We've had the same request from several school technology rooms and maker clubs: a 3D-printed desktop robot arm with three driven joints, for teaching path programming and kinematics. I'd make 20 a year. It should handle 100 g including the tool, reach at least 300 mm from the shoulder joint and turn through 270° at the base. Speeds are 60°/s at the base and elbow and 45°/s at the shoulder. At full reach it should come back to the same spot within 2 mm, and it has to find its own zero after switching on. It works indoors, up to 30 °C, and may have to hold its load for a whole one-hour lesson.

It bolts to the boards the schools already have, with four M3 holes on a 92 mm circle. Our control box comes separately: 12 V, with 30 W for the arm, plus a 5 V pair that has to reach the tool. Pupils make their own tools, so give them a flat end that takes an M3 screw, and somewhere to run an extra lead up to 4 mm thick. Keep it under 2 kg, because they carry it to the cupboard. These rooms have hand tools and a printer with a 200 mm bed, and they must be able to remake any printed piece and fit it themselves.

Aim for 200 dollars in materials, bought parts and outside work. We have filament and resin printers, a small lathe and mill, a router and a soldering bench. Suppliers in town do turning, sheet metal, laser cutting, moulding, casting, anodising and rubber, and the usual catalogues deliver within a week.

The designer's answer:

## What 100 g at full reach asks of the joints

I take a 130 mm upper arm and put the tool's screw 208 mm beyond the elbow, which gives 338 mm. The estimated moving masses are 0.22 kg for the upper arm and 0.15 kg for the forearm. With everything level:

- About the elbow: 9.81 × (0.1 × 0.208 + 0.15 × 0.07) = 0.31 N m.
- About the shoulder: 9.81 × (0.1 × 0.338 + 0.15 × 0.20 + 0.22 × 0.055) = 0.74 N m.
- The base carries no weight in its turning direction, only inertia. About 0.03 kg m² brought to 60°/s in 0.3 s needs 0.03 × 1.05 / 0.3 = 0.10 N m.

The load may be held for an hour, so I use each motor at half its holding torque.

## Where the motors go, and what turns the joints

| Choice | Alternative | Why it loses |
|---|---|---|
| NEMA 17 steppers, 0.42 N m | Hobby servos | Common ones swing 180°; the base needs 270° |
| | Short NEMA 23 steppers | About 0.45 kg each against 0.28 kg; three would put the arm at about 2 kg |
| Elbow motor on the turntable | Motor at the elbow | Adds 0.28 × 9.81 × 0.13 = 0.36 N m; the shoulder would need 1.10 N m and has 0.80 |
| Toothed belts, 4:1 | Printed gears | 0.2 mm of play at 20 mm radius is 3.4 mm at the tool |
| Base driven directly | A third 4:1 belt | Finer steps, but one more belt, wheel and pulley; the price aim decides |

A 16-tooth pulley drives a 64-tooth wheel at both upper joints. At 95 % per belt, the shoulder gets 0.21 × 4 × 0.95 = 0.80 N m and the elbow, through two belts, 0.76 N m.

Both motors stand on the turntable, so the elbow motor carries its 0.31 N m straight to the turntable. That leaves 0.43 N m for the shoulder motor. The forearm also keeps its angle to the table when only the shoulder motor turns, and the software must allow for that.

The elbow motor turns at 40 rpm for 60°/s at the elbow, and at up to 70 rpm when the shoulder moves too. Steppers lose little torque there.

## Keeping the tilt off the base motor

The motor hangs shaft-up in a windowed cylinder, and an aluminium hub on its shaft drives the turntable. The stretched arm tilts the turntable with at most 9.81 × (0.1 × 0.361 + 0.15 × 0.223 + 0.22 × 0.078) = 0.85 N m. Two 6806 bearings with centres 11 mm apart take it: 0.85 / 0.011 = 77 N, against a rating of 2.9 kN.

A full step is 1.8°, or 11 mm at the tool. The base therefore runs at 1/16 step, 0.7 mm.

## Two drives through one shoulder

The arm swings between uprights 40 mm apart, on a 6806 bearing at the far side and a 688 at the near side. The shoulder wheel's hub is hollow, with a 15 mm bore. The elbow drive's 14 mm sleeve passes through it to a 40-tooth pulley inside the arm. A 344 mm belt runs from there to an equal pulley at the elbow and pulls 0.31 / 0.0127 = 24 N.

The elbow turns in a 6804 and a 6802 bearing with centres 16 mm apart. An idler on a clamped slide tensions the arm belt. Each of the two upper motors sits on a plate that slides 1.5 mm either way.

## Printed joints without play

Play at a joint grows along the arm, so both drive hexagons taper 7° a side. An M5 bolt draws each one home through two disc springs, which start at about 270 N and keep pulling as the plastic settles.

Hole spacings on two prints can differ by half a millimetre over the arm's length. Each pair of dowels therefore has one round hole and one slot. The shoulder wheel is centred by three dowels in radial slots.

## Links for a 200 mm bed

The upper arm is 175 mm long and 45 mm high at its ends, so it fits the bed with a 4 mm brim. It splits into a 7 mm plate and a 12 mm shell that encloses the belt. At mid-arm the plate alone is 7 × 40 mm with an 11.6 mm slot. It would see about 0.4 MPa from the full 0.74 N m, while PETG yields at about 45 MPa at room temperature, so stiffness and room for bearings set the sizes.

The forearm is a hollow two-part shell, 116 × 32 × 25 mm. It closes on a solid tongue at the elbow and on the tool bracket. The bracket is 25 × 6 mm with a 4 × 11 mm slot for the M3 screw. The 5 V pair runs inside the shell. Three clips over the seam help hold the halves together and leave a 5 × 4.5 mm tunnel for the pupils' lead.

## Materials and processes at 20 a year

A mould for each of 24 different plastic pieces could never pay back over 20 arms, and the schools couldn't remake the pieces. Motors held under load may reach 50 to 60 °C (estimate, to be tested). PLA softens there, so the prints are PETG.

| Pieces | Material | Process | What it asks of the shape |
|---|---|---|---|
| Base, turntable, uprights, covers, arm, forearm, clips, base spacer, shoulder collar | PETG | Filament printing | Flat face on the bed; in the links, bending along the layers |
| Toothed wheels and pulleys | PETG | Filament printing, 0.1 mm layers | Axis upright |
| Base hub, near spacer | Aluminium 6061-T6 | Turning | Plain diameters, short bores |
| Motor plates, idler slide | Aluminium 5052-H32 | Laser cutting | Flat, 3 mm |
| Motors and their pulleys, belts, ten bearings, switches, fasteners | – | Bought | Standard sizes |

In the deck, the upper arm and the elbow drive's wheel, bearing pockets whose floors print on supports are drawn 0.2 mm or more deeper, because such floors come out proud.

## Zero, stops and leads

A microswitch at each joint gives zero. The base, the elbow and the shoulder's back end have solid stops 0.25° past their ranges.

The upper leads meet at a notch in the turntable's rim, where a tie holds them. Above it, 285 mm of sleeve hang free, and the furthest pose takes up to 270 mm (estimate, to be tested). The base motor takes its own lead.

## Assembly and service

1. Melt in the inserts, then build the base up to the upper bearing.
2. Screw the uprights to the turntable and the turntable to the hub. Tighten the hub's set screw last, when the bearings have fixed its height.
3. Close the arm round its belt, lower it between the uprights and fit the shoulder drive.
4. Tension the elbow drive in its cover on the bench, then fit it as one unit.
5. Add the forearm and the leads, bolt the base down and home the joints.

Nothing structural is glued, and hand tools open every screwed joint.

## Check against the brief

| Target | Verdict |
|---|---|
| 100 g payload | Motor torque met, with the load's centre at the tool screw: 0.43 of 0.80 N m at the shoulder, 0.31 of 0.76 at the elbow; creep of the prints to be tested |
| Reach 300 mm | Met: 338 mm to the tool screw |
| Base 270° | Met: 300° between the stops; the leads to the control box need slack to follow |
| 60, 45 and 60°/s | To be tested |
| Return within 2 mm | To be tested; the base is the softest axis |
| Finds its own zero | A switch at each joint provides for it; homing from a sunken arm, and from any pose in which the brakes hold it, is to be tested |
| One-hour hold at 30 °C | To be tested for heat, that of the open brakes included |
| 12 V, 30 W | To be tested, with the drivers set to 1 A rms and both brakes held open |
| Under 2 kg | To be weighed with the brakes; 1.55 kg without them (estimate) |
| 92 mm bolt circle | Met: the flange has four 3.4 mm holes on it |
| Flat M3 tool end, 5 V pair, 4 mm lead | Met: a 25 × 6 mm end with a 4 mm slot, a socket for the pair in the forearm's nose, and a 5 × 4.5 mm tunnel |
| 200 mm bed, hand tools | Bed met: the longest print is 175 mm. Fitting by the schools to be tested, and not met with hand tools alone: new inserts are melted in with a soldering iron. Each arm therefore comes with a small iron and spare inserts, which count toward the 200 dollars |
| 200 dollars | Not costed: all parts and outside work must be priced before release; the direct base drive, the prints and the catalogue parts serve it, while the brakes, the iron and the spare inserts add to the cost |

I accept these trade-offs, except the first, which is a need missed, and the last, which is still open:

- The model doesn't yet have the brakes that the table counts on, so the arm sinks when the power goes off. That can strike a pupil's hand, so both upper motors must get brakes that close without power before any arm goes to a school; their length, weight, current and price have to be worked out against the forearm's swing, 2 kg, 30 W and 200 dollars.
- There are no encoders, so lost steps stay hidden until the next homing.
- The arm may tip if it isn't bolted down, so it must be bolted to its board before it is switched on.
- Taken together, the joint ranges reach the bench, the motor and the leads, so the controller must keep the forearm clear. The control box is the customer's, and we have yet to ask whether it can do that.

design.py (build123d, millimetres) builds the pieces and their assembly, and ends with product, the parts list, where each made piece names the folder of its shop programs. Part 1 of 3:

FILE: design.py
"""Printed three-axis desktop robot arm: three NEMA 17 steppers, GT2 belts, PETG links."""
import math

from build123d import *

# ---- Axes and pose. The arm works in the x-z plane and reaches toward -x.
SHOULDER_X, SHOULDER_Z = -23, 120
ARM_L = 130
FOREARM_Y = -26
BASE_TURN, ARM_RISE, FOREARM_DIP = 5, 62, 25
BASE_SWING, LEAN_BACK, LEAN_FORWARD = 150, 35, 90
FOLD, FOLD_BACK = 146, 120  # elbow, from straight
OVERRUN = 0.25  # degrees from the end of a range to its stop lug

# ---- Fits and fasteners
FIT = 0.1  # bearing pockets and dowel holes, on the diameter: they print that much small
PLAY = 0.2  # tenons, across
LONG_PLAY = 0.5  # tenons and pilots over 40 long, where the prints stray further
RELIEF = 0.3  # between faces that must not meet
END_FLOAT = 0.2  # of a shaft between its bearings
DECK_SAG, ARM_SAG = 0.2, 0.25  # one layer more depth in a bearing pocket whose floor is printed on supports and comes out proud
SHELL_SAG, WHEEL_SAG = 0.4, 0.5  # the same at the far ends of the elbow and relay shafts, where a supported shoulder and the relay's taper add to it
PULLEY_ROOM = 1  # between the arm's pulleys and the shell's supported floors
LEAD = 0.4  # lead-in chamfers
M3_CLEAR, M3_BORE, M3_SINK, M5_CLEAR, M5_BORE = 3.4, 6.2, 6.72, 5.3, 9
M3_COARSE = 3.6  # ISO 273 coarse, where dowels locate the piece and its screws stand far from them
INSERT_D, INSERT_L, INSERT_HOLE, DEEP_HOLE = 4, 4, 5.5, 6.5
SWITCH_INSERT_HOLE, CLIP_INSERT_D, AXLE_INSERT = (2.6, 3.5), 3.5, (6, 6)
M3_WASHER = (3.2, 7, 0.5)  # under the heads that clamp on slots
M5_WASHER, M5_NUT = (5.3, 10, 1), (5, 8, 4.7, 6.2)
WIDE_WASHER = (5.5, 18, 2)  # clamps the inner ring of the elbow's far bearing
DISC_SPRING, DISC_SET = (5.2, 10, 0.5), 0.6  # 0.75 high when free; a pair set to this height pulls its bolt with 270 N
TAPER, TAPER_ROOM = 7, 1  # the drive hexagons: degrees a side, and room to draw in
DOWEL_D, DOWEL_SEAT, DOWEL_L, DOWEL_ROOM = 3, 2.98, 10, 0.6  # the seat is a press fit
DOWEL_SLIP, SHOULDER_SLIP = 0.5, 0.3  # each way, of a dowel along its slot
B6806, B6804, B6802, B688, B623 = (30, 42, 7), (20, 32, 7), (15, 24, 5), (8, 16, 5), (3, 10, 4)  # bore, outside, width
LIP = {B6806: 39.4, B6804: 29.5, B6802: 21.8, B688: 14}  # shoulder bores that touch the outer ring only
LAND = {B6806: 34, B6804: 23, B6802: 17.5, B688: 10.4}  # shoulders that touch the inner ring only

# ---- NEMA 17 stepper
MOTOR_S, MOTOR_L, MOTOR_PITCH, MOTOR_PILOT = 42.3, 40, 31, 22
MOTOR_CAPS, MOTOR_STACK, MOTOR_GRIP, MOTOR_THREAD = (8, 9), 41.6, 4, 4.5
TIE_SCREW_L, TIE_SCREW_SINK = 32, 2.8
SHAFT_D, SHAFT_L, SHAFT_FLAT, FLAT_L = 5, 24, 2, 15
SOCKET_Z, SOCKET_OUT, MOTOR_PLUG_OUT, PHASE_PINS = -35.3, 5, 1.5, (-5, -1, 1, 5)  # JST PH, six ways
PLUG_SEAT, PLUG_GRIP = (12.4, 3.4), 0.04
MOTOR_HOLES = [(a * MOTOR_PITCH / 2, b * MOTOR_PITCH / 2) for a in (-1, 1) for b in (-1, 1)]
HOLDING_TORQUE, BELT_EFFICIENCY = 0.42, 0.95

# ---- Base
FLANGE_D, FLANGE_T, PLINTH_D, PLINTH_Z = 104, 6, 80, 9
PAD_W, PAD_T, BENCH_PCD = 8, 1.5, 92
CYLINDER_D, FLOOR_Z, WINDOW_W, WINDOW_Z, POST_CORNER = 79, 12, 45, 54.5, 20
FLOOR_OPENING = 43
BASE_MOTOR_Z, CYLINDER_Z, DECK_Z = 50.5, 58, 62
RING_R = 33.5
FLOOR_SCREWS, DECK_SCREWS = (0, 90, 180), (0, 90, 180, 270)
DECK_DOWEL_AT, DECK_DOWEL_Z = 225, 60.6  # in a radial slot: it only clocks the deck, which the lower bearing centres on the motor's shaft
BOSS_D, LOWER_BEARING_Z, UPPER_BEARING_Z, BOSS_Z = 48, 58, 69, 76
HUB_Z, HUB_TOP, HUB_PCD, HUB_SET_Z, HUB_THREAD = 56.5, 77.2, 20, 67, 7.5
HUB_NECK_D, HUB_GRIP_Z = 7, 63  # the hub holds only the shaft's end, which leaves the shaft free to follow it
PILOT_Z = HUB_TOP + RELIEF  # clear of the hub, so that its screws clamp the inner rings
KEY_HOLE_AT, DRIVER_HOLE_AT = 45, 30  # ways for the hub's set screw and to the deck screws
BASE_STOP_R, BASE_STOP_AT, BASE_STOP_SPAN, BASE_LUG_Z = (25, 30), 0, 24, 73.5
LEAD_HOLE_R, LEAD_HOLE_AT, LEAD_HOLE_D = 27.5, 80, 2.6
HUB_HOLES = (45, 135, 225, 315)
TABLE_D, TABLE_Z, TABLE_TOP, TABLE_GRIP = 97, 77, 88, 6
NOTCH_X, NOTCH_W, NOTCH_Y, TIE_Z = 3, 13, -43.5, 85

# ---- Shoulder; x and z count from the shoulder axis
FOOT = TABLE_TOP - SHOULDER_Z
UPRIGHT_IN, NEAR_OUT, FAR_OUT, TENON, FOOT_GRIP = 20, -27, 28, 3, 4
NEAR_R, NEAR_FOOT, NEAR_BACK, NEAR_TENON_SCREWS = 22.5, (-4, 26), 30.5, (1.5, 20.5)
NEAR_BOSS_D, NEAR_BOSS_Y, COVER_Y, COVER_OPENING = 28, -34, -40.5, 24
NEAR_COVER_SCREWS = [(24, -24), (13, -24)]
SPACER_BORE, SPACER_Y = 5.1, (NEAR_BOSS_Y - 0.5, -15)  # the arm's near trunnion
FAR_R, FAR_FOOT, FAR_TENON_SCREWS = 24.5, (-8, 48), (-2, 20, 42)
FAR_BACK, FAR_TOP, FAR_BOTTOM, FAR_KNEE = 102, 29.5, -15.5, 62
EAR, EAR_R = (110, 18.5), 6
BACK_STOP_X, BACK_STOP, BACK_STOP_Y = 31, (8, 10), 4  # the block that the arm leans on
BELT_COVER_IN, BELT_COVER_Y, BELT_COVER_WALL, SPIGOT_BORE = 46, 50, 2.2, 11
BELT_COVER_SCREWS, BELT_COVER_DOWELS = [(39, 23), (39, -15.5)], [(31, -18), (31, 23)]  # the first dowel has the round hole
PULLEY_WAY, PROBE_SLOT_X, PROBE_SLOT = 15, 49, (5, 15)
PLATE_T, PLATE_H, PLATE_CORNER, PLATE_FRONT, PLATE_BACK, PLATE_TAB, TENSION = 3, 40, 2, -27.5, 31, 10, 1.5  # the motors' sliding plates

# ---- GT2 drives, 2 mm pitch, 6 mm belts
PITCH, BELT_W, BELT_BACK, BELT_LAND = 2, 6, 0.38, 0.25
BELT_TOOTH = [(-0.62, 0), (-0.48, 0.47), (-0.22, 0.7), (0.22, 0.7), (0.48, 0.47), (0.62, 0)]
GROOVE_R, GROOVE_SINK = 0.65, 0.12
MOTOR_TEETH, WHEEL_TEETH, ARM_TEETH = 16, 64, 40
RATIO = WHEEL_TEETH / MOTOR_TEETH
SHOULDER_BELT_L, RELAY_BELT_L, ARM_BELT_L = 240, 200, 344
DRIVE_RISE = 6
SHOULDER_BELT_Y, RELAY_BELT_Y, ARM_BELT_Y, FACE_W = 32.5, 41, 2.75, 7
PULLEY_D, PULLEY_HUB, PULLEY_L = 13, 6, 15
PULLEY_MID = PULLEY_HUB + 1 + FACE_W / 2
SHOULDER_HUB_Y, SHOULDER_SEAT_Y, SHOULDER_PCD, SHOULDER_BORE = 18, 30, 22.5, 15
SHOULDER_SCREWS, SHOULDER_DOWELS = (60, 180, 300), (0, 120, 240)
SLEEVE_D, SLEEVE_HEX, SLEEVE_END, RELAY_HUB_D, RELAY_HUB_Y = 14, 12, 3, 19, 10
RELAY_BEARING_Y, WHEEL_BEARING_Y, WHEEL_SEAT_Y = -7, 40.5, 40
ARM_PULLEY_Y, ARM_FLANGE_D, ARM_FLANGE_T = (-1.5, 7), 28, 0.9

# ---- Upper arm; x runs from the shoulder to the elbow
ARM_R, ARM_WAIST, WAIST_FROM, WAIST_TO = 22.5, -17.5, 6, 22
ARM_NEAR, ARM_SEAM, ARM_FAR = -9, -2, 10
CHANNEL_R, CHANNEL_Y, RIM = 14.5, ARM_PULLEY_Y[1] + PULLEY_ROOM, 18
SHELL_SCREWS = [(22, RIM), (50, RIM), (40, -13), (84, RIM), (84, -13), (ARM_L - 10, RIM)]
DOWELS = [(ARM_L - 8, -RIM), (0, -RIM)]  # the first has the round hole, which keeps the elbow's two bearings in line
PIN_R, CAM_D, CAM_Y = 13, 5, -19
TRUNNION_D, TRUNNION_ROOT = 18, 5
SHOULDER_CAM_R, SHOULDER_CAM_AT = 20, -15  # with the arm on its stop; below level, so that both screws of the switch lie clear of the arm
ELBOW_STOP_R, ELBOW_STOP_SPAN, ELBOW_STOP_Y, STOP_ROOM = (18, 21.5), 44, -14.5, 0.5
IDLER_X, IDLER_HOLE, IDLER_POST, IDLER_SLEEVE, IDLER_TRAVEL = 53, 3.2, 10, 8, 2.5
CLAMP_AT, CLAMP_L, CLAMP_W, CLAMP_T, CLAMP_CORNER = (49.5, 3.5), 47, 30, 3, 2
SLIDE_W, SLIDE_T, SLIDE_CORNER = 36, 3, 4
CLAMP_SCREWS = [(CLAMP_AT[0] + a * 19.5, CLAMP_AT[1] + b * 11.5) for a in (-1, 1) for b in (-1, 1)]
ELBOW_BOSS_Y, ELBOW_FAR_BOSS_Y, ELBOW_HEX, ELBOW_HEX_Y = -10 - ARM_SAG, 14.8, 17, -25

# ---- Forearm; x runs from the elbow to the tip, y toward the cone
HEAD_R, HEAD_W, NECK_L, NECK_H = 24.5, 30, 31, 30
SLOT_Y, SLOT_X, SLOT_CORNER, HEAD_BOSS_D, HEAD_BOSS_Y, HEAD_HUB_D = (-4, 7), 16.5, 2.5, 35, 1.6, 32
CONE_D, CONE_TIP, CONE_H, CONE_SINK, RIB_W, RIBS = 24, 18, 8, 6, 10, ((0, 24), (75, 22))
TONGUE_X, TONGUE_STEP, TONGUE_END, TONGUE_W, TONGUE_H, BLADE_T = 12, 41, 86, 10, 11, 5
KEEL_Z, KEEL_END = -10.5, 46
BLADE_Y = BLADE_T - TONGUE_W / 2
TONGUE_SCREWS, TONGUE_SINK = [(16, 0), (26, 0)], 2  # countersunk, so that they locate the blade
BOOT_L, BOOT_W, BOOT_Z, PEG, PEG_SIZE, BOOT_SCREW_Y, BOOT_SEAT = 9.7, 8, (-13, 7), (36.5, -2), (4.5, 6), 3.5, 3.5
BOOT_PILOT, BOOT_SCREW_L, BOOT_SCREW_POINT = 1.85, 9.5, 1.8  # a 2.2 thread-forming screw
SHELL_X, SHELL_END, SHELL_W, SHELL_H, SHELL_WALL, SHELL_EDGE = 52, 165, 32, 25, 2.4, 1.5
NOSE_L, NOSE_WALL, NOSE_BLEND_R, MOUTH, MOUTH_Z, FRONT_BLOCK = 3, 1.4, 9, (4.5, 14), 5, 144
FOREARM_SCREWS = [(60, 0), (80, 0), (122, -7.6), (160, -7.6)]
CLIP_X, CLIP_STEP, CLIP_L, CLIP_W, CLIP_T, CLIP_H, CLIP_BRIDGE, CLIP_PITCH = 75, 33, 26.5, 9, 2.6, 6.5, 8.5, 17.5
CLIPS = [CLIP_X + k * CLIP_STEP for k in range(3)]
TOOL_TIP, TOOL_W, TOOL_T, TOOL_WINDOW, TOOL_SLOT = 212, 25, 6, (173.5, 204, 17), (207.7, 11, 4)
TOOL_EYE_X, TOOL_EYE_D = 168.5, 3
TANG_X, TANG_NECK, TANG_W = 146.5, (157, 163), (22, 12)
TANG_SCREWS, TANG_SINK = [(151, -6.5), (151, 6.5)], 2  # from below
TOOL_LEAD_Z, TOOL_SOCKET_AT, LEAD_GRIP_X, LEAD_GRIP_L, LEAD_SQUEEZE = -8, (157, 6.8), 68, 8, 0.4

# ---- Home switches, 13 x 6 with a lever
SWITCH_T, SWITCH_PITCH, LEVER_HINGE, LEVER_L, LEVER_LIFT = 5.8, 6.5, (-5.4, 5.3), 10.8, 12.5
SWITCH_PRESSED, SWITCH_TOUCH = 6.05, 4.5  # where a cam holds the lever with the joint on its lug: it switches at 6.3 and bottoms at 5.8
SWITCH_HOLE = 2  # on M1.6 screws, which lets the lever's tip be set by 0.3 each way
BASE_SWITCH_AT, BASE_SWITCH_R, BASE_SWITCH_PAD, ELBOW_SWITCH_AT = 120, 32, 3, (42.5, -3)

# ---- Harness
WIRE_D, SWITCH_LEAD_D, LEAD_D, SLEEVING_D, SHRINK_D = 1.2, 1.6, 3.2, 5, 6
BUNDLE = 6.5  # depth of the leads that the rim tie draws into the notch
COIL_AT, COIL_FACING, COIL_LEAN, COIL_R = (-29.5, -56.5, 32), 240, 33, 29.5
PLUG_L, PLUG_PITCH = 14, 2.54

LOW, HIGH = (Align.CENTER, Align.CENTER, Align.MIN), (Align.CENTER, Align.CENTER, Align.MAX)
NEAR, FAR = -1, 1


def polar(r, angle):
    return r * math.cos(math.radians(angle)), r * math.sin(math.radians(angle))


def side(y):
    """The sketch plane across the joint axes at y; it faces the near side."""
    return Plane.XZ.offset(-y)


def facing(way, y, spots=((0, 0),)):
    """Places at y whose z points to the near or the far side."""
    return [Plane((x, y, z), (1, 0, 0), (0, way, 0)).location for x, z in spots]


def under(spots, z):
    """Places at z whose own z points down."""
    return [Pos(x, y, z) * Rot(180, 0, 0) for x, y in spots]


def ring_of(r, angles, z):
    return [Pos(*polar(r, a), z) for a in angles]


def boss(places, d, height):
    with Locations(*places):
        Cylinder(d / 2, height, align=LOW)


def bore(places, d, depth, lead=0):
    """Holes that go in against each place's z, with a lead-in."""
    with Locations(*places):
        Cylinder(d / 2, depth, align=HIGH, mode=Mode.SUBTRACT)
        if lead:
            Cone(d / 2, d / 2 + lead, lead, align=HIGH, mode=Mode.SUBTRACT)


def slots(y, spots, d, depth, turn=0, travel=TENSION):
    """Tensioning slots from y toward the far side."""
    with BuildSketch(side(y)) as slot:
        with Locations(*spots):
            SlotCenterToCenter(2 * travel, d, rotation=turn)
    extrude(slot.sketch, amount=-depth, mode=Mode.SUBTRACT)


def dowel_slot(place, width, depth, slip, turn=0):
    """A blind slot with a lead-in. It holds its dowel sideways only, so that the spacing of two prints may differ."""
    with BuildSketch(Plane(place)) as slot:
        SlotCenterToCenter(2 * slip, width, rotation=turn)
    extrude(slot.sketch, amount=-depth, mode=Mode.SUBTRACT)
    with BuildSketch(Plane(place).offset(-LEAD)) as mouth:
        SlotCenterToCenter(2 * slip, width, rotation=turn)
    extrude(mouth.sketch, amount=LEAD, taper=-45, mode=Mode.SUBTRACT)


def tapered_hexagon(y, flats, length, way=NEAR, mode=Mode.ADD):
    """A drive hexagon or its socket, so wide at y. A bolt draws the two together until no play is left."""
    with BuildSketch(Plane((0, y, 0), (1, 0, 0), (0, way, 0))) as hexagon:
        RegularPolygon(flats / 2, 6, major_radius=False)
    extrude(hexagon.sketch, amount=length, taper=TAPER, mode=mode)


def narrowed(flats, length):
    return flats - 2 * length * math.tan(math.radians(TAPER))


def sunk_holes(places, sink, depth):
    """M3 holes for countersunk heads that lie below the face."""
    bore(places, M3_SINK, sink)
    with Locations(*[place * Pos(0, 0, -sink) for place in places]):
        CounterSinkHole(M3_CLEAR / 2, M3_SINK / 2, depth - sink, counter_sink_angle=90)


def sector(plane, radii, middle, span):
    """Part of a ring about the plane's origin."""
    with BuildSketch(plane) as piece:
        with BuildLine():
            for r, a in zip(radii, (middle - span / 2, middle + span / 2)):
                CenterArc((0, 0), r, middle - span / 2, span)
                Line(polar(radii[0], a), polar(radii[1], a))
        make_face()
    return piece.sketch


def tangent(r, point, way):
    """Where a line from the point touches the circle of radius r: above for 1, below for -1."""
    return polar(r, math.degrees(math.atan2(point[1], point[0]) + way * math.acos(r / math.hypot(*point))))


def corners(sketch, *points):
    """The sketch's vertices at those points."""
    return [sketch.vertices().sort_by_distance((*p, 0))[0] for p in points]


# ---- Belt geometry. A wheel is (x, z, pitch radius), listed anticlockwise; an idler on the belt's back has a negative radius.
def pitch_r(teeth):
    return teeth * PITCH / (2 * math.pi)


def belt_runs(wheels):
    """For each wheel: the heading and length of the run that leaves it, and the angle of wrap on the next wheel."""
    pairs = list(zip(wheels, wheels[1:] + wheels[:1]))
    heads = [math.atan2(b[1] - a[1], b[0] - a[0]) + math.asin((a[2] - b[2]) / math.dist(a[:2], b[:2])) for a, b in pairs]
    spans = [math.sqrt(math.dist(a[:2], b[:2]) ** 2 - (a[2] - b[2]) ** 2) for a, b in pairs]
    wraps = [(q - p) % math.copysign(2 * math.pi, b[2]) for p, q, (a, b) in zip(heads, heads[1:] + heads[:1], pairs)]
    return list(zip(pairs, heads, spans, wraps))


def belt_length(wheels):
    return sum(span + wrap * b[2] for (a, b), head, span, wrap in belt_runs(wheels))


def on_wheel(wheel, head, out):
    return wheel[0] + (wheel[2] + out) * math.sin(head), wheel[1] - (wheel[2] + out) * math.cos(head)


def belt_point(wheels, s, out):
    """The point s along the belt and so far outside its pitch line."""
    s %= belt_length(wheels)
    for (a, b), head, span, wrap in belt_runs(wheels):
        if s <= span:
            x, z = on_wheel(a, head, out)
            return x + s * math.cos(head), z + s * math.sin(head)
        if s <= span + wrap * b[2] + 1e-9:
            return on_wheel(b, head + (s - span) / b[2], out)
        s -= span + wrap * b[2]


def first_tooth(wheels, groove):
    """How far along the belt its first tooth lies, if the first wheel has a groove at that angle."""
    return (math.radians(groove + 90) - belt_runs(wheels)[0][1]) * wheels[0][2] % PITCH


def meshing(wheels, groove):
    """The angle of a groove of the second wheel."""
    (a, b), head, span, wrap = belt_runs(wheels)[0]
    return math.degrees(head + (first_tooth(wheels, groove) - span) % PITCH / b[2]) - 90


def taut(layout, length, low, high):
    """The layout, between two settings, at which a belt of that length is tight."""
    for _ in range(40):
        mid = (low + high) / 2
        low, high = (mid, high) if belt_length(layout(mid)) < length else (low, mid)
    return layout(low)


def reduction(centres):
    return [(0, 0, pitch_r(WHEEL_TEETH)), (*polar(centres, DRIVE_RISE), pitch_r(MOTOR_TEETH))]


def arm_loop(idler):
    return [(ARM_L, 0, pitch_r(ARM_TEETH)), (0, 0, pitch_r(ARM_TEETH)), (IDLER_X, idler, -B623[1] / 2 - BELT_BACK)]


SHOULDER_LOOP = taut(reduction, SHOULDER_BELT_L, 40, 100)
RELAY_LOOP = taut(reduction, RELAY_BELT_L, 40, 100)
ARM_LOOP = taut(arm_loop, ARM_BELT_L, -15, 5)
SHOULDER_MOTOR, ELBOW_MOTOR, IDLER = SHOULDER_LOOP[1][:2], RELAY_LOOP[1][:2], ARM_LOOP[2][:2]
RELAY_TURN = meshing(ARM_LOOP, FOREARM_DIP - ARM_RISE) + ARM_RISE
PLATE_HOLES = [(PLATE_FRONT, -MOTOR_PITCH / 2), (PLATE_FRONT, MOTOR_PITCH / 2), (PLATE_BACK, 0)]
SHOULDER_MOTOR_HOLES, ELBOW_MOTOR_HOLES, SHOULDER_PLATE_SCREWS, ELBOW_PLATE_SCREWS = (
    [(motor[0] + x, motor[1] + z) for x, z in holes] for holes in (MOTOR_HOLES, PLATE_HOLES) for motor in (SHOULDER_MOTOR, ELBOW_MOTOR))
SHOULDER_HOLES, SHOULDER_PINS = ([polar(SHOULDER_PCD / 2, a) for a in angles] for angles in (SHOULDER_SCREWS, SHOULDER_DOWELS))

# ---- The links' frames
BASE = Rot(0, 0, BASE_TURN)
HUB = BASE * Rot(0, 0, KEY_HOLE_AT)
SHOULDER = Pos(SHOULDER_X, 0, SHOULDER_Z)
ARM = SHOULDER * Rot(0, -ARM_RISE, 0)
ELBOW = ARM * Pos(ARM_L, 0, 0) * Rot(0, ARM_RISE - FOREARM_DIP, 0)
OFFSET = Pos(0, FOREARM_Y, 0) * Rot(0, 0, 180)
FOREARM = ELBOW * OFFSET
RELAY = SHOULDER * Rot(0, -RELAY_TURN, 0)

# The seats of the switches, each in its link's frame: z stands on the seat, and the lever lies toward y.
BASE_SWITCH = Rot(0, 0, BASE_SWITCH_AT - 90) * Pos(LEVER_HINGE[0], BASE_SWITCH_R, DECK_Z + BASE_SWITCH_PAD)  # its hinge lies well inside the cam's track
SHOULDER_CAM = polar(SHOULDER_CAM_R, SHOULDER_CAM_AT)
SHOULDER_SWITCH = Plane((SHOULDER_CAM[0] + SWITCH_TOUCH, -UPRIGHT_IN, SHOULDER_CAM[1] - CAM_D / 2 - SWITCH_PRESSED), (-1, 0, 0), (0, 1, 0)).location
BACK_STOP_RISE = 90 - LEAN_BACK - OVERRUN
ELBOW_SWITCH = Plane((ELBOW_SWITCH_AT[0], -TONGUE_W / 2, ELBOW_SWITCH_AT[1]), (-1, 0, 0), (0, -1, 0)).location
ELBOW_CAM = (Pos(ARM_L, 0, 0) * Rot(0, 180 - FOLD - OVERRUN, 0) * OFFSET * ELBOW_SWITCH * Pos(SWITCH_TOUCH, SWITCH_PRESSED + CAM_D / 2, 0)).position
UPRIGHT, TURNED_OVER = Pos(0, 0, 0), Pos(0, 0, SWITCH_T) * Rot(0, 180, 0)


def switch_holes(seat, z=0):
    return [seat * Pos(a * SWITCH_PITCH / 2, 0, z) for a in (-1, 1)]


# ==== Base
def motor_square(across):
    with BuildSketch() as square:
        Rectangle(across, across)
        chamfer(square.vertices(), 3)
    return square.sketch


def make_base_flange():
    with BuildPart() as flange:
        Cylinder(FLANGE_D / 2, FLANGE_T, align=LOW)
        chamfer(flange.edges().filter_by(GeomType.CIRCLE), LEAD)
        with BuildSketch(Plane.XY.offset(FLANGE_T)):
            with PolarLocations(BENCH_PCD / 2, 4, start_angle=45):
                Rectangle(FLANGE_D - PLINTH_D + 4, PAD_W)
            Circle(FLANGE_D / 2 - 2 * LEAD, mode=Mode.INTERSECT)
        extrude(amount=PAD_T)
        Cylinder(PLINTH_D / 2, PLINTH_Z, align=LOW)
        with BuildSketch(Plane.XY.offset(PLINTH_Z)):  # square pilot for the cylinder
            add(motor_square(FLOOR_OPENING - LONG_PLAY))
        extrude(amount=1)
        chamfer(flange.edges().group_by(Axis.Z)[-1], LEAD)
        Hole(MOTOR_PITCH / 2)  # air under the motor
        with PolarLocations(BENCH_PCD / 2, 4, start_angle=45):  # bench face: four M3 on PCD 92
            Hole(M3_CLEAR / 2)
        bore(ring_of(RING_R, FLOOR_SCREWS, PLINTH_Z), INSERT_D, DEEP_HOLE)
    return flange.part


def make_motor_cylinder():
    with BuildPart() as cylinder:
        with Locations((0, 0, PLINTH_Z)):
            Cylinder(CYLINDER_D / 2, CYLINDER_Z - PLINTH_Z, align=LOW)
        with BuildSketch(Plane.XY.offset(FLOOR_Z)):  # four windows
            with PolarLocations(0, 4):
                Polygon((0, 0), (POST_CORNER, -POST_CORNER), (CYLINDER_D / 2 + 1, -WINDOW_W / 2), (CYLINDER_D / 2 + 1, WINDOW_W / 2), (POST_CORNER, POST_CORNER), align=None)
        extrude(amount=WINDOW_Z - FLOOR_Z, mode=Mode.SUBTRACT)
        chamfer([e for e in cylinder.edges().filter_by(Axis.Z) if abs(e.length - WINDOW_Z + FLOOR_Z) < 0.01 and math.hypot(e.center().X, e.center().Y) > RING_R], LEAD)
        with Locations((0, 0, BASE_MOTOR_Z)):  # NEMA 17 seat
            Cone(RING_R + 1.5, CYLINDER_D / 2 - LEAD, WINDOW_Z - BASE_MOTOR_Z, align=LOW)
        with BuildSketch(Plane.XY.offset(PLINTH_Z)):  # the motor and its socket pass the floor
            add(motor_square(FLOOR_OPENING))
            with Locations((0, -MOTOR_S / 2)):
                Rectangle(15, 2 * SOCKET_OUT + 1)
        extrude(amount=FLOOR_Z - PLINTH_Z, mode=Mode.SUBTRACT)
        bore([Pos(0, 0, BASE_MOTOR_Z) * Rot(180, 0, 0)], MOTOR_PILOT + PLAY, CYLINDER_Z - BASE_MOTOR_Z, LEAD)
        with Locations(*[(x, y, CYLINDER_Z) for x, y in MOTOR_HOLES]):
            CounterBoreHole(M3_CLEAR / 2, M3_BORE / 2, CYLINDER_Z - BASE_MOTOR_Z - MOTOR_GRIP, CYLINDER_Z - BASE_MOTOR_Z)
        bore([Pos(0, 0, CYLINDER_Z)], LAND[B6806] + 2, CYLINDER_Z - HUB_Z + 0.5)  # room for the hub's flange
        bore(ring_of(LEAD_HOLE_R, [LEAD_HOLE_AT], CYLINDER_Z), LEAD_HOLE_D, CYLINDER_Z - BASE_MOTOR_Z)
        bore(ring_of(RING_R, DECK_SCREWS, CYLINDER_Z), INSERT_D, CYLINDER_Z - BASE_MOTOR_Z)
        bore(ring_of(RING_R, [DECK_DOWEL_AT], CYLINDER_Z), DOWEL_SEAT, CYLINDER_Z - DECK_DOWEL_Z + DOWEL_L, LEAD)
        bore(ring_of(RING_R, FLOOR_SCREWS, FLOOR_Z), M3_CLEAR, FLOOR_Z - PLINTH_Z)
    return cylinder.part


def make_deck():
    with BuildPart() as deck:
        boss([Pos(0, 0, CYLINDER_Z)], CYLINDER_D, DECK_Z - CYLINDER_Z)
        chamfer(deck.edges().group_by(Axis.Z)[-1], LEAD)
        boss([Pos(0, 0, DECK_Z)], BOSS_D, BOSS_Z - DECK_Z)
        with Locations(BASE_SWITCH * Pos(0, 1, 0)):  # seat of the home switch
            Box(13, 7, BASE_SWITCH_PAD, align=HIGH)
        extrude(sector(Plane.XY.offset(DECK_Z), (BOSS_D / 2 - 1, BASE_STOP_R[1]), BASE_STOP_AT, BASE_STOP_SPAN), amount=BOSS_Z - DECK_Z, dir=(0, 0, 1))  # stop
        Hole(LIP[B6806] / 2)
        bore([Rot(0, 0, KEY_HOLE_AT) * Pos(BOSS_D / 2, 0, HUB_SET_Z + DECK_SAG / 2) * Rot(0, 90, 0)], M3_CLEAR, BOSS_D / 2)
        bore(ring_of(LEAD_HOLE_R, [LEAD_HOLE_AT], DECK_Z), LEAD_HOLE_D, DECK_Z - CYLINDER_Z)
        bore([Pos(0, 0, BOSS_Z)], B6806[1] + FIT, BOSS_Z - UPPER_BEARING_Z, LEAD)
        bore([Pos(0, 0, CYLINDER_Z) * Rot(180, 0, 0)], B6806[1] + FIT, LOWER_BEARING_Z + B6806[2] + DECK_SAG - CYLINDER_Z, LEAD)
        bore(ring_of(RING_R, DECK_SCREWS, DECK_Z), M3_COARSE, DECK_Z - CYLINDER_Z)
        dowel_slot(under([polar(RING_R, DECK_DOWEL_AT)], CYLINDER_Z)[0], DOWEL_D + FIT, DECK_DOWEL_Z + PLAY - CYLINDER_Z, DOWEL_SLIP, -DECK_DOWEL_AT)
        bore(switch_holes(BASE_SWITCH), *SWITCH_INSERT_HOLE)
    return deck.part


def make_base_hub():
    seat, bore_r, top = B6806[0] / 2, SHAFT_D / 2, HUB_TOP - HUB_Z
    shoulder = LOWER_BEARING_Z - HUB_Z
    with BuildPart() as hub:
        with BuildSketch(Plane.XZ):
            Polygon((bore_r, 0), (LAND[B6806] / 2, 0), (LAND[B6806] / 2, shoulder), (seat, shoulder), (seat, top - LEAD), (seat - LEAD, top), (bore_r, top), align=None)
        revolve(axis=Axis.Z)
        bore(ring_of(HUB_PCD / 2, HUB_HOLES, top), 3, HUB_THREAD)
        bore(ring_of(HUB_PCD / 2, HUB_HOLES, top), 2.5, HUB_THREAD + 2)
        bore([Pos(seat, 0, HUB_SET_Z - HUB_Z) * Rot(0, 90, 0)], 3, seat)
        bore([Rot(180, 0, 0)], HUB_NECK_D, HUB_GRIP_Z - HUB_Z)
    return hub.part


def make_base_spacer():
    with BuildPart() as ring:
        Cylinder(LAND[B6806] / 2, UPPER_BEARING_Z - LOWER_BEARING_Z - B6806[2], align=LOW)
        Hole((B6806[0] + PLAY) / 2)
        Box(LAND[B6806], M3_CLEAR + PLAY, BOSS_Z, align=(Align.MIN, Align.CENTER, Align.CENTER), mode=Mode.SUBTRACT)  # open at the hub's set screw
    return ring.part


def tenons():
    """Each upright's foot, the middle of its thickness, and its screws."""
    return (NEAR_FOOT, (NEAR_OUT - UPRIGHT_IN) / 2, NEAR_TENON_SCREWS), (FAR_FOOT, (FAR_OUT + UPRIGHT_IN) / 2, FAR_TENON_SCREWS)


def foot_places(which, z):
    foot, y, screws = tenons()[which]
    return [Pos(SHOULDER_X + x, y, z) * Rot(180, 0, 0) for x in screws]


def make_turntable():
    cam = Rot(0, 0, -BASE_SWING - OVERRUN) * BASE_SWITCH * Pos(-SWITCH_TOUCH, SWITCH_PRESSED + CAM_D / 2, 1)
    with BuildPart() as table:
        boss([Pos(0, 0, TABLE_Z)], TABLE_D, TABLE_TOP - TABLE_Z)
        chamfer(table.edges().group_by(Axis.Z)[-1], 1)
        chamfer(table.edges().group_by(Axis.Z)[0], LEAD)
        boss([Pos(0, 0, BOSS_Z)], LAND[B6806], TABLE_Z - BOSS_Z)
        bore([Pos(0, 0, BOSS_Z) * Rot(180, 0, 0)], B6806[0] + PLAY, PILOT_Z - BOSS_Z)  # pilot on the hub
        boss([cam], CAM_D, TABLE_Z - cam.position.Z)  # home cam
        lug = sector(Plane.XY.offset(BASE_LUG_Z), BASE_STOP_R, BASE_STOP_AT + 180, 360 - 2 * (BASE_SWING + OVERRUN) - BASE_STOP_SPAN)
        extrude(lug, amount=TABLE_Z - BASE_LUG_Z, dir=(0, 0, 1))
        bore(ring_of(RING_R, [DRIVER_HOLE_AT], TABLE_TOP), M3_BORE, TABLE_TOP - TABLE_Z)
        with Locations(*[HUB * place for place in ring_of(HUB_PCD / 2, HUB_HOLES, TABLE_TOP)]):
            CounterBoreHole(M3_CLEAR / 2, M3_BORE / 2, TABLE_TOP - PILOT_Z - TABLE_GRIP)
        for k, ((foot, y, screws), end_play) in enumerate(zip(tenons(), (PLAY, LONG_PLAY))):  # mortises: their front ends line the bearings up
            with Locations((SHOULDER_X + foot[0] - PLAY / 2, y, TABLE_TOP)):
                Box(foot[1] - foot[0] + end_play, 2 * (abs(y) - UPRIGHT_IN) + PLAY, TENON, align=(Align.MIN, Align.CENTER, Align.MAX), mode=Mode.SUBTRACT)
            with Locations(*foot_places(k, TABLE_Z)):
                CounterBoreHole(M3_CLEAR / 2, M3_BORE / 2, TABLE_TOP - TENON - TABLE_Z - FOOT_GRIP, TABLE_TOP - TABLE_Z)
        with BuildSketch(Plane.XY.offset(TABLE_Z)):  # notch for the harness
            with Locations((NOTCH_X, NOTCH_Y - 5)):
                RectangleRounded(NOTCH_W, 10, 1.5)
        extrude(amount=TABLE_TOP - TABLE_Z, mode=Mode.SUBTRACT)
        with BuildSketch(Plane.XY.offset(TIE_Z)):  # tunnel for its tie
            with Locations((NOTCH_X, NOTCH_Y - 3)):
                RectangleRounded(NOTCH_W + 8, 14, 5)
                RectangleRounded(NOTCH_W + 4, 10, 3, mode=Mode.SUBTRACT)
        extrude(amount=1.7, both=True, mode=Mode.SUBTRACT)
    return table.part


# ==== Shoulder
def near_outline(r):
    knee = (NEAR_BACK, 4.5)
    with BuildSketch() as outline:
        Circle(r)
        Polygon((NEAR_FOOT[0], 0), (NEAR_FOOT[0], FOOT), (NEAR_FOOT[1], FOOT), (NEAR_BACK, FOOT + 8), knee, tangent(r, knee, 1), align=None)
        fillet(corners(outline, knee), 10)
    return outline.sketch


def tenon_holes(which):
    return [Pos(x, tenons()[which][1], FOOT - TENON) * Rot(180, 0, 0) for x in tenons()[which][2]]


def make_near_upright():
    thick = -UPRIGHT_IN - NEAR_OUT
    with BuildPart() as upright:
        with BuildSketch(side(-UPRIGHT_IN)):
            add(near_outline(NEAR_R))
            with Locations((sum(NEAR_FOOT) / 2, FOOT - TENON / 2)):
                Rectangle(NEAR_FOOT[1] - NEAR_FOOT[0], TENON)
        extrude(amount=thick)
        chamfer(upright.edges().group_by(Axis.Z)[0], LEAD)
        with BuildSketch(Plane.XY.rotated((0, -65, 0))):  # groove between the two rims
            with Locations((NEAR_R, -UPRIGHT_IN - thick / 2)):
                Rectangle(2, 2, rotation=45)
        revolve(axis=Axis((0, 0, 0), (0, -1, 0)), revolution_arc=185, mode=Mode.SUBTRACT)
        boss(facing(NEAR, NEAR_OUT), NEAR_BOSS_D, NEAR_OUT - NEAR_BOSS_Y)
        chamfer(upright.edges().group_by(Axis.Y)[0], LEAD)
        bore(facing(NEAR, NEAR_BOSS_Y), B688[0] + 1, -UPRIGHT_IN - NEAR_BOSS_Y)
        bore(facing(FAR, -UPRIGHT_IN), B688[1] + FIT, B688[2], LEAD)
        with Locations(*facing(FAR, -UPRIGHT_IN - B688[2])):
            Cone(B688[0] / 2, LIP[B688] / 2, (LIP[B688] - B688[0]) / 2, align=HIGH, mode=Mode.SUBTRACT)
        bore(facing(FAR, -UPRIGHT_IN, NEAR_COVER_SCREWS), M3_CLEAR, thick)
        bore(tenon_holes(0), INSERT_D, INSERT_HOLE)
        bore(switch_holes(SHOULDER_SWITCH), *SWITCH_INSERT_HOLE)
    return upright.part


def make_near_cover():
    with BuildPart() as cover:
        with BuildSketch(side(NEAR_OUT)):
            add(near_outline(NEAR_R))
        extrude(amount=NEAR_OUT - COVER_Y)
        chamfer(cover.edges().group_by(Axis.Y)[0], LEAD)
        bore(facing(NEAR, COVER_Y), COVER_OPENING, NEAR_OUT - COVER_Y, LEAD)
        bore(facing(FAR, NEAR_OUT), NEAR_BOSS_D + PLAY, NEAR_OUT - NEAR_BOSS_Y + PLAY, LEAD)
        bore(facing(FAR, NEAR_OUT, NEAR_COVER_SCREWS), INSERT_D, DEEP_HOLE)
    return cover.part


def drive_outline(wall=0):
    """The belt case: round at the shoulder and square behind the motor."""
    r, back = FAR_R - wall, FAR_BACK - wall
    top, bottom = (FAR_KNEE - 20, FAR_TOP - wall), (back, FAR_BOTTOM + wall)
    with BuildSketch() as outline:
        with BuildLine():
            Polyline(tangent(r, bottom, -1), bottom, (back, top[1]), top, tangent(r, top, 1))
            ThreePointArc(tangent(r, top, 1), (-r, 0), tangent(r, bottom, -1))
        make_face()
        fillet(corners(outline, bottom, (back, top[1])), 4 - wall)
    return outline.sketch


def plate_outline(play=0, travel=0):
    """A motor plate about its motor's axis, or the room in which it slides."""
    front, back = PLATE_FRONT - TENSION - M3_CLEAR / 2 - PLATE_T - travel, MOTOR_S / 2 + travel
    with BuildSketch() as outline:
        with Locations(((front + back) / 2, 0)):
            RectangleRounded(back - front + play, PLATE_H + play, PLATE_CORNER)
        SlotCenterPoint((back, 0), (PLATE_BACK + TENSION + travel, 0), PLATE_TAB + play)
    return outline.sketch


def make_far_upright():
    thick, plate_seat = FAR_OUT - UPRIGHT_IN, UPRIGHT_IN + PLATE_T
    with BuildPart() as upright:
        with BuildSketch(side(UPRIGHT_IN)):
            add(drive_outline())
            Polygon((FAR_FOOT[0], 0), (FAR_FOOT[0], FOOT - TENON), (FAR_FOOT[1], FOOT - TENON), (FAR_FOOT[1], FOOT), (FAR_KNEE + 2, FAR_BOTTOM), align=None)
            with Locations((EAR[0] - EAR_R, EAR[1])):
                SlotCenterToCenter(2 * EAR_R, 2 * EAR_R)
            SlotCenterPoint((FAR_BACK, SHOULDER_MOTOR[1]), SHOULDER_PLATE_SCREWS[2], PLATE_TAB)
        extrude(amount=-thick)
        chamfer(upright.edges().group_by(Axis.Z)[0], LEAD)
        with BuildSketch(side(UPRIGHT_IN)):  # the shoulder's back stop
            with Locations(Rot(0, 0, BACK_STOP_RISE) * Pos(BACK_STOP_X, ARM_WAIST - BACK_STOP[1] / 2)):
                RectangleRounded(*BACK_STOP, 1)
        extrude(amount=UPRIGHT_IN - BACK_STOP_Y)
        bore(facing(NEAR, UPRIGHT_IN), B6806[1] + FIT, B6806[2], LEAD)
        bore(facing(NEAR, UPRIGHT_IN), LIP[B6806], thick)
        with BuildSketch(side(UPRIGHT_IN)):  # track of the shoulder motor's plate
            with Locations(SHOULDER_MOTOR):
                add(plate_outline(PLAY, TENSION))
        extrude(amount=-PLATE_T, mode=Mode.SUBTRACT)
        slots(plate_seat, [SHOULDER_MOTOR], PULLEY_WAY, thick)
        slots(plate_seat, SHOULDER_MOTOR_HOLES, M3_BORE, thick)
        bore(facing(NEAR, plate_seat, SHOULDER_PLATE_SCREWS), INSERT_D, thick)
        bore(facing(NEAR, UPRIGHT_IN, [*BELT_COVER_SCREWS, EAR]), M3_COARSE, thick)
        bore(facing(FAR, FAR_OUT, BELT_COVER_DOWELS), DOWEL_SEAT, DOWEL_L / 2, LEAD)
        bore(tenon_holes(1), INSERT_D, INSERT_HOLE)
    return upright.part


def make_belt_cover():
    """Also the frame of the elbow drive: it carries the motor and the relay wheel, and comes off with their belt still set."""
    deep, wall = BELT_COVER_Y - FAR_OUT, BELT_COVER_Y - BELT_COVER_IN
    with BuildPart() as cover:
        with BuildSketch(side(FAR_OUT)):
            add(drive_outline())
        extrude(amount=-deep)
        chamfer(cover.edges().group_by(Axis.Y)[-1], 1.6)
        with BuildSketch(Plane.XY.offset(EAR[1])):  # lug behind the ear
            Polygon((FAR_BACK - 1, FAR_OUT), (EAR[0] + 4, FAR_OUT), (EAR[0] + 4, FAR_OUT + 5), (FAR_BACK - 1, FAR_OUT + 18), align=None)
        extrude(amount=3.8, both=True)
        with BuildSketch(side(FAR_OUT)):  # room for the belts
            add(drive_outline(BELT_COVER_WALL))
            with Locations(*BELT_COVER_SCREWS, *BELT_COVER_DOWELS):
                RectangleRounded(10, 8, 2, mode=Mode.SUBTRACT)
        extrude(amount=FAR_OUT - BELT_COVER_IN, mode=Mode.SUBTRACT)
        bore(facing(NEAR, BELT_COVER_IN), B6802[1] + 4, RELIEF + END_FLOAT)  # spigot for the relay wheel's bearing
        boss(facing(FAR, BELT_COVER_IN), LAND[B6802], 1)
        with BuildSketch(Plane.XY):
            Polygon((0, WHEEL_BEARING_Y), (B6802[0] / 2 - LEAD, WHEEL_BEARING_Y), (B6802[0] / 2, WHEEL_BEARING_Y + LEAD), (B6802[0] / 2, BELT_COVER_IN), (0, BELT_COVER_IN), align=None)
        revolve(axis=Axis.Y)
        bore(facing(FAR, BELT_COVER_Y), SPIGOT_BORE, deep, LEAD)
        slots(BELT_COVER_IN, [ELBOW_MOTOR], PULLEY_WAY, wall)
        slots(BELT_COVER_IN, ELBOW_MOTOR_HOLES, M3_BORE, wall)
        with BuildSketch(Plane.XY.offset(FAR_TOP)):  # both belts are felt through here
            with Locations((PROBE_SLOT_X, (SHOULDER_BELT_Y + RELAY_BELT_Y) / 2)):
                SlotOverall(PROBE_SLOT[1], PROBE_SLOT[0], rotation=90)
        extrude(amount=-BELT_COVER_WALL, mode=Mode.SUBTRACT)
        bore(facing(FAR, BELT_COVER_Y, ELBOW_PLATE_SCREWS), INSERT_D, INSERT_HOLE)
        bore(facing(NEAR, FAR_OUT, [*BELT_COVER_SCREWS, EAR]), INSERT_D, INSERT_HOLE)
        fixed, sliding = facing(NEAR, FAR_OUT, BELT_COVER_DOWELS)
        bore([fixed], DOWEL_D + FIT, DOWEL_L / 2 + DOWEL_ROOM, LEAD)
        dowel_slot(sliding, DOWEL_D + FIT, DOWEL_L / 2 + DOWEL_ROOM, DOWEL_SLIP, 90)
    return cover.part


def make_motor_plate():
    """NEMA 17 seat. It spreads the motor's heat, and its slots are clamped between washers and inserts, clear of the motor."""
    with BuildPart() as plate:
        with BuildSketch():
            add(plate_outline())
            Circle((MOTOR_PILOT + PLAY) / 2, mode=Mode.SUBTRACT)
            with Locations(*MOTOR_HOLES):
                Circle(M3_CLEAR / 2, mode=Mode.SUBTRACT)
            with Locations(*PLATE_HOLES):
                SlotCenterToCenter(2 * TENSION, M3_CLEAR, mode=Mode.SUBTRACT)
        extrude(amount=PLATE_T)
    return plate.part


def toothed(teeth):
    """The outline of a GT2 pulley, with a groove on x."""
    r = pitch_r(teeth) - BELT_LAND
    with BuildSketch() as wheel:
        Circle(r)
        with PolarLocations(r - GROOVE_SINK, teeth):
            Circle(GROOVE_R, mode=Mode.SUBTRACT)
    return wheel.sketch


def make_shoulder_pulley():
    """Three dowels centre it on the arm and carry its torque. It stops short of the arm, so that its screws clamp the bearing's inner ring."""
    inner, outer, end = SHOULDER_BELT_Y - FACE_W / 2, SHOULDER_BELT_Y + FACE_W / 2, SHOULDER_HUB_Y + RELIEF
    with BuildPart() as pulley:
        with BuildSketch(side(outer)):
            add(toothed(WHEEL_TEETH))
        extrude(amount=FACE_W)
        boss(facing(NEAR, inner), LAND[B6806], inner - UPRIGHT_IN - B6806[2])
        boss(facing(NEAR, inner), B6806[0], inner - end)
        chamfer(pulley.edges().group_by(Axis.Y)[0], LEAD)
        bore(facing(FAR, outer), SHOULDER_BORE, outer - end, LEAD)
        with Locations(*facing(FAR, outer, SHOULDER_HOLES)):
            CounterBoreHole(M3_CLEAR / 2, 3, outer - SHOULDER_SEAT_Y)
        bore(facing(NEAR, end, SHOULDER_PINS), DOWEL_SEAT, DOWEL_L / 2 - RELIEF, LEAD)
    return pulley.part


def make_shoulder_collar():
    """Stands between the arm and the inner ring, and shields the bearing."""
    bore_r, land, shield, length = (B6806[0] + RELIEF) / 2, LAND[B6806] / 2, B6806[1] / 2 + 1, UPRIGHT_IN - ARM_FAR
    with BuildPart() as collar:
        with BuildSketch(Plane.XZ):
            Polygon((bore_r, 0), (shield - 4, 0), (shield - 4, length - 6.4), (shield, length - 2.2), (shield, length - 0.6), (land + 0.6, length - 0.6), (land, length), (bore_r, length), align=None)
        revolve(axis=Axis.Z)
        bore([Pos(0, 0, length), Rot(180, 0, 0)], 2 * bore_r, 1, LEAD)
    return collar.part


def make_relay_wheel():
    inner, outer, root = RELAY_BELT_Y - FACE_W / 2, RELAY_BELT_Y + FACE_W / 2, RELAY_HUB_Y + TAPER_ROOM
    with BuildPart() as wheel:
        with BuildSketch(side(outer)):
            add(toothed(WHEEL_TEETH))
        extrude(amount=FACE_W)
        boss(facing(NEAR, inner), SLEEVE_D, inner - root)
        tapered_hexagon(root, SLEEVE_HEX, root - SLEEVE_END)
        bore(facing(FAR, outer), B6802[1] + FIT, outer - WHEEL_BEARING_Y + WHEEL_SAG, LEAD)
        bore(facing(FAR, outer), LIP[B6802], outer - WHEEL_SEAT_Y + WHEEL_SAG)
        boss(facing(NEAR, WHEEL_SEAT_Y), M5_WASHER[1], WHEEL_SAG)  # the washer's seat, inside the cover's spigot
        bore(facing(FAR, WHEEL_SEAT_Y), M5_CLEAR, WHEEL_SEAT_Y - SLEEVE_END, LEAD)
    return wheel.part

def make_relay_pulley():
    near, far = ARM_PULLEY_Y
    with BuildPart() as pulley:
        with BuildSketch(side(far)):
            add(toothed(ARM_TEETH))
        extrude(amount=far - near)
        boss(facing(FAR, near), ARM_FLANGE_D, ARM_FLANGE_T)
        boss(facing(FAR, far), RELAY_HUB_D, RELAY_HUB_Y - far)
        boss(facing(NEAR, near), LAND[B6802], near - RELAY_BEARING_Y - B6802[2])
        boss(facing(NEAR, near), B6802[0], near - RELAY_BEARING_Y)
        chamfer(pulley.edges().group_by(Axis.Y)[0], LEAD)
        tapered_hexagon(RELAY_HUB_Y, narrowed(SLEEVE_HEX, TAPER_ROOM), RELAY_HUB_Y - SLEEVE_END + TAPER_ROOM, mode=Mode.SUBTRACT)
        with BuildSketch(side(RELAY_BEARING_Y)):  # the draw bolt's nut is a push fit here
            RegularPolygon((M5_NUT[1] + FIT) / 2, 6, major_radius=False)
        extrude(amount=-M5_NUT[3], mode=Mode.SUBTRACT)
        bore(facing(FAR, SLEEVE_END - TAPER_ROOM), M5_CLEAR, far - near, LEAD)
    return pulley.part


def make_near_spacer():
    """The arm's near trunnion: the axle bolt draws it through the bearing onto the insert in the arm."""
    with BuildPart() as spacer:
        Cylinder(B688[0] / 2, SPACER_Y[1] - SPACER_Y[0], align=LOW)
        chamfer(spacer.edges().group_by(Axis.Z)[-1], LEAD)
        Hole(SPACER_BORE / 2)
    return spacer.part


# ==== Upper arm
def arm_outline():
    waist = [(WAIST_FROM, -ARM_R), (WAIST_TO, ARM_WAIST), (ARM_L - WAIST_TO, ARM_WAIST), (ARM_L - WAIST_FROM, -ARM_R)]
    with BuildSketch() as outline:
        with BuildLine():
            Polyline((0, -ARM_R), *waist, (ARM_L, -ARM_R))
            ThreePointArc((ARM_L, -ARM_R), (ARM_L + ARM_R, 0), (ARM_L, ARM_R))
            Line((ARM_L, ARM_R), (0, ARM_R))
            ThreePointArc((0, ARM_R), (-ARM_R, 0), (0, -ARM_R))
        make_face()
        fillet(corners(outline, *waist), 30)
    return outline.sketch


def make_arm_plate():
    thick, elbow, land = ARM_SEAM - ARM_NEAR, [(ARM_L, 0)], END_FLOAT - UPRIGHT_IN
    with BuildPart() as plate:
        with BuildSketch(side(ARM_SEAM)):
            add(arm_outline())
        extrude(amount=thick)
        chamfer(plate.edges().group_by(Axis.Y)[0], LEAD)
        with BuildSketch(side(ARM_NEAR)):
            with Locations((0, PIN_R)):
                Circle(CAM_D / 2)
            with Locations((ELBOW_CAM.X, ELBOW_CAM.Z)):  # the elbow's home cam
                Circle(CAM_D / 2)
            with Locations(polar(SHOULDER_CAM_R, SHOULDER_CAM_AT - BACK_STOP_RISE)):  # the shoulder's home cam
                Circle(CAM_D / 2)
        extrude(amount=ARM_NEAR - CAM_Y)
        lug = sector(side(ARM_NEAR).shift_origin((ARM_L, ARM_NEAR, 0)), ELBOW_STOP_R, 180 + (FOLD - FOLD_BACK) / 2, ELBOW_STOP_SPAN)
        extrude(lug, amount=ARM_NEAR - ELBOW_STOP_Y, dir=(0, NEAR, 0))  # the elbow's stop
        with BuildSketch(Plane.XY):  # boss for the near trunnion
            r = TRUNNION_D / 2
            Polygon((0, land), (LAND[B688] / 2, land), (r, land + 1), (r, ARM_NEAR - TRUNNION_ROOT), (r + TRUNNION_ROOT, ARM_NEAR), (0, ARM_NEAR), align=None)
        revolve(axis=Axis.Y)
        bore(facing(NEAR, land), B688[0] + FIT, SPACER_Y[1] - land, RELIEF)
        bore(facing(NEAR, SPACER_Y[1]), AXLE_INSERT[0], thick + AXLE_INSERT[1])
        bore(facing(FAR, ARM_SEAM), B6802[1] + FIT, ARM_SEAM - RELAY_BEARING_Y + ARM_SAG, LEAD)
        bore(facing(FAR, RELAY_BEARING_Y - ARM_SAG), LIP[B6802], 0.5)
        boss(facing(NEAR, ARM_NEAR, elbow), B6804[1] + 6, ARM_NEAR - ELBOW_BOSS_Y)
        bore(facing(FAR, ARM_SEAM, elbow), B6804[1] + FIT, B6804[2] + ARM_SAG, LEAD)
        bore(facing(NEAR, ELBOW_BOSS_Y, elbow), LIP[B6804], thick)
        slots(ARM_NEAR, [IDLER], 6.6, thick, 90, IDLER_TRAVEL)
        bore(facing(NEAR, ARM_NEAR, CLAMP_SCREWS), INSERT_D, INSERT_HOLE)
        bore(facing(FAR, ARM_SEAM, SHELL_SCREWS), INSERT_D, INSERT_HOLE)
        bore(facing(FAR, ARM_SEAM, DOWELS), DOWEL_SEAT, DOWEL_L / 2, LEAD)
    return plate.part


def make_arm_shell():
    thick, elbow = ARM_FAR - ARM_SEAM, [(ARM_L, 0)]
    with BuildPart() as shell:
        with BuildSketch(side(ARM_SEAM)):
            add(arm_outline())
        extrude(amount=-thick)
        chamfer(shell.edges().group_by(Axis.Y)[-1], LEAD)
        with BuildSketch(side(ARM_SEAM)):  # belt channel
            with Locations((ARM_L / 2, 0)):
                SlotCenterToCenter(ARM_L, 2 * CHANNEL_R)
            with Locations(*[spot for spot in SHELL_SCREWS if spot[1] < 0]):
                Circle(3.8, mode=Mode.SUBTRACT)
        extrude(amount=ARM_SEAM - CHANNEL_Y, mode=Mode.SUBTRACT)
        boss(facing(FAR, ARM_FAR), B6806[0], SHOULDER_HUB_Y - ARM_FAR)  # takes the shoulder pulley
        chamfer(shell.edges().group_by(Axis.Y)[-1], LEAD)
        bore(facing(FAR, SHOULDER_HUB_Y), SHOULDER_BORE, thick, LEAD)
        bore(facing(NEAR, CHANNEL_Y), RELAY_HUB_D + 1, RELAY_HUB_Y + PULLEY_ROOM - CHANNEL_Y)
        bore(facing(FAR, SHOULDER_HUB_Y, SHOULDER_HOLES), INSERT_D, INSERT_HOLE)
        for place, angle in zip(facing(FAR, SHOULDER_HUB_Y, SHOULDER_PINS), SHOULDER_DOWELS):  # radial slots, tight across: they centre the pulley and take its torque
            dowel_slot(place, DOWEL_SEAT, DOWEL_L / 2 + DOWEL_ROOM, SHOULDER_SLIP, -angle)
        boss(facing(FAR, ARM_FAR, elbow), B6802[1] + 7, ELBOW_FAR_BOSS_Y - ARM_FAR)
        bore(facing(NEAR, CHANNEL_Y, elbow), B6802[1] + FIT, B6802[2] + END_FLOAT + SHELL_SAG, LEAD)
        bore(facing(FAR, ELBOW_FAR_BOSS_Y, elbow), LIP[B6802], thick)
        slots(ARM_SEAM, [IDLER], 9, thick, 90, IDLER_TRAVEL)  # way to the idler's nut
        with Locations(*facing(FAR, ARM_FAR, SHELL_SCREWS)):
            CounterSinkHole(M3_COARSE / 2, M3_SINK / 2, counter_sink_angle=90)
        fixed, sliding = facing(NEAR, ARM_SEAM, DOWELS)
        bore([fixed], DOWEL_D + FIT, DOWEL_L / 2 + DOWEL_ROOM, LEAD)
        dowel_slot(sliding, DOWEL_D + FIT, DOWEL_L / 2 + DOWEL_ROOM, DOWEL_SLIP)
    return shell.part


def make_idler_slide():
    with BuildPart() as slide:
        with BuildSketch():
            with Locations(CLAMP_AT):
                RectangleRounded(CLAMP_L, SLIDE_W, SLIDE_CORNER)
            with Locations(*CLAMP_SCREWS):
                SlotCenterToCenter(2 * IDLER_TRAVEL, M3_CLEAR, rotation=90, mode=Mode.SUBTRACT)
            with Locations(IDLER):
                Circle(IDLER_HOLE / 2, mode=Mode.SUBTRACT)
        extrude(amount=SLIDE_T)
    return slide.part


def make_idler_clamp():
    with BuildPart() as clamp:
        with BuildSketch(side(0)):
            with Locations(CLAMP_AT):
                RectangleRounded(CLAMP_L, CLAMP_W, CLAMP_CORNER)
        extrude(amount=CLAMP_T)
        chamfer(clamp.edges().group_by(Axis.Y)[0], LEAD)
        bore(facing(FAR, 0, CLAMP_SCREWS), M3_CLEAR, CLAMP_T)
        slots(-CLAMP_T, [IDLER], 6.4, CLAMP_T, 90, IDLER_TRAVEL)
    return clamp.part


def make_elbow_pulley():
    near, far = ARM_PULLEY_Y
    with BuildPart() as pulley:
        with BuildSketch(side(far)):
            add(toothed(ARM_TEETH))
        extrude(amount=far - near)
        boss(facing(NEAR, far), ARM_FLANGE_D, ARM_FLANGE_T)
        boss(facing(FAR, far), LAND[B6802], CHANNEL_Y - far)
        boss(facing(FAR, CHANNEL_Y), B6802[0], B6802[2] - RELIEF)
        boss(facing(NEAR, near), LAND[B6804], near - ARM_SEAM)
        boss(facing(NEAR, ARM_SEAM), B6804[0], B6804[2])
        chamfer(pulley.edges().group_by(Axis.Y)[0] + pulley.edges().group_by(Axis.Y)[-1], RELIEF)
        tapered_hexagon(ARM_NEAR, ELBOW_HEX, ARM_NEAR - ELBOW_HEX_Y)
        bore(facing(NEAR, ELBOW_HEX_Y), M5_CLEAR, CHANNEL_Y + B6802[2] - ELBOW_HEX_Y, LEAD)
    return pulley.part


# ==== Forearm
def cone_rib(reach):
    """A rib from the head's cone out along x, rooted in the face y = 0."""
    crest = (CONE_TIP / 2 - 2, CONE_H - 0.6)
    with BuildPart() as rib:
        with BuildSketch():
            Polygon((crest[0], -2), (reach, -2), (reach, 0), crest, align=None)
        extrude(amount=RIB_W / 2, both=True)
        fillet(rib.edges().group_by(SortBy.LENGTH)[-1], 1)
    return rib.part


def make_elbow_head():
    half, neck = HEAD_W / 2, NECK_H / 2
    throat = math.sqrt(HEAD_R ** 2 - neck ** 2)
    with BuildPart() as head:
        with BuildSketch(side(0)) as outline:
            Circle(HEAD_R)
            Rectangle(NECK_L, NECK_H, align=(Align.MIN, Align.CENTER))
            fillet(corners(outline, (throat, neck), (throat, -neck)), 8)
            fillet(corners(outline, (NECK_L, neck), (NECK_L, -neck)), 2)
        extrude(amount=half, both=True)
        fillet(head.edges().group_by(Axis.Y)[-1], 1.6)
        chamfer(head.edges().group_by(Axis.Y)[0], 0.8)
        with BuildSketch():  # the gap between the discs
            with Locations((SLOT_X - HEAD_R, sum(SLOT_Y) / 2)):
                RectangleRounded(2 * HEAD_R, SLOT_Y[1] - SLOT_Y[0], SLOT_CORNER)
        extrude(amount=HEAD_R + 1, both=True, mode=Mode.SUBTRACT)
        fillet([e for e in head.edges().filter_by(GeomType.CIRCLE) if abs(e.radius - HEAD_R) < 0.01 and round(e.center().Y) in SLOT_Y], 1)
        with BuildSketch(side(SLOT_Y[0])):
            Circle(HEAD_BOSS_D / 2)
            Rectangle(SLOT_X + 1, NECK_H - 6, align=(Align.MIN, Align.CENTER))
        extrude(amount=SLOT_Y[0] - HEAD_BOSS_Y)
        boss(facing(FAR, HEAD_BOSS_Y), HEAD_HUB_D, SLOT_Y[1] - HEAD_BOSS_Y)
        with Locations(*facing(FAR, half)):
            Cone(CONE_D / 2, CONE_TIP / 2, CONE_H, align=LOW)
        fillet(head.edges().group_by(Axis.Y)[-1], 1)
        for angle, reach in RIBS:
            add(Rot(0, -angle, 0) * Pos(0, half, 0) * cone_rib(reach))
        mouth = FOREARM_Y + half  # socket for the elbow pulley
        tapered_hexagon(-half, narrowed(ELBOW_HEX, ARM_NEAR - mouth), mouth - ELBOW_HEX_Y + TAPER_ROOM, FAR, Mode.SUBTRACT)
        with Locations(*facing(FAR, half + CONE_H)):
            CounterBoreHole(M5_CLEAR / 2, M5_BORE / 2, CONE_SINK)
        track = sector(side(-half), (ELBOW_STOP_R[0] - STOP_ROOM, ELBOW_STOP_R[1] + STOP_ROOM), 180, FOLD + FOLD_BACK + 2 * OVERRUN + ELBOW_STOP_SPAN)
        extrude(track, amount=FOREARM_Y + half - ELBOW_STOP_Y + STOP_ROOM + SHELL_SAG, dir=(0, FAR, 0), mode=Mode.SUBTRACT)  # groove for the stop
        with Locations((TONGUE_X - PLAY, -TONGUE_W / 2, KEEL_Z - FIT / 2)):  # socket for the tongue
            Box(NECK_L, BLADE_T + PLAY, TONGUE_H / 2 - KEEL_Z + FIT, align=Align.MIN, mode=Mode.SUBTRACT)
        sunk_holes(facing(NEAR, -half, TONGUE_SCREWS), TONGUE_SINK, half - TONGUE_W / 2)
    return head.part
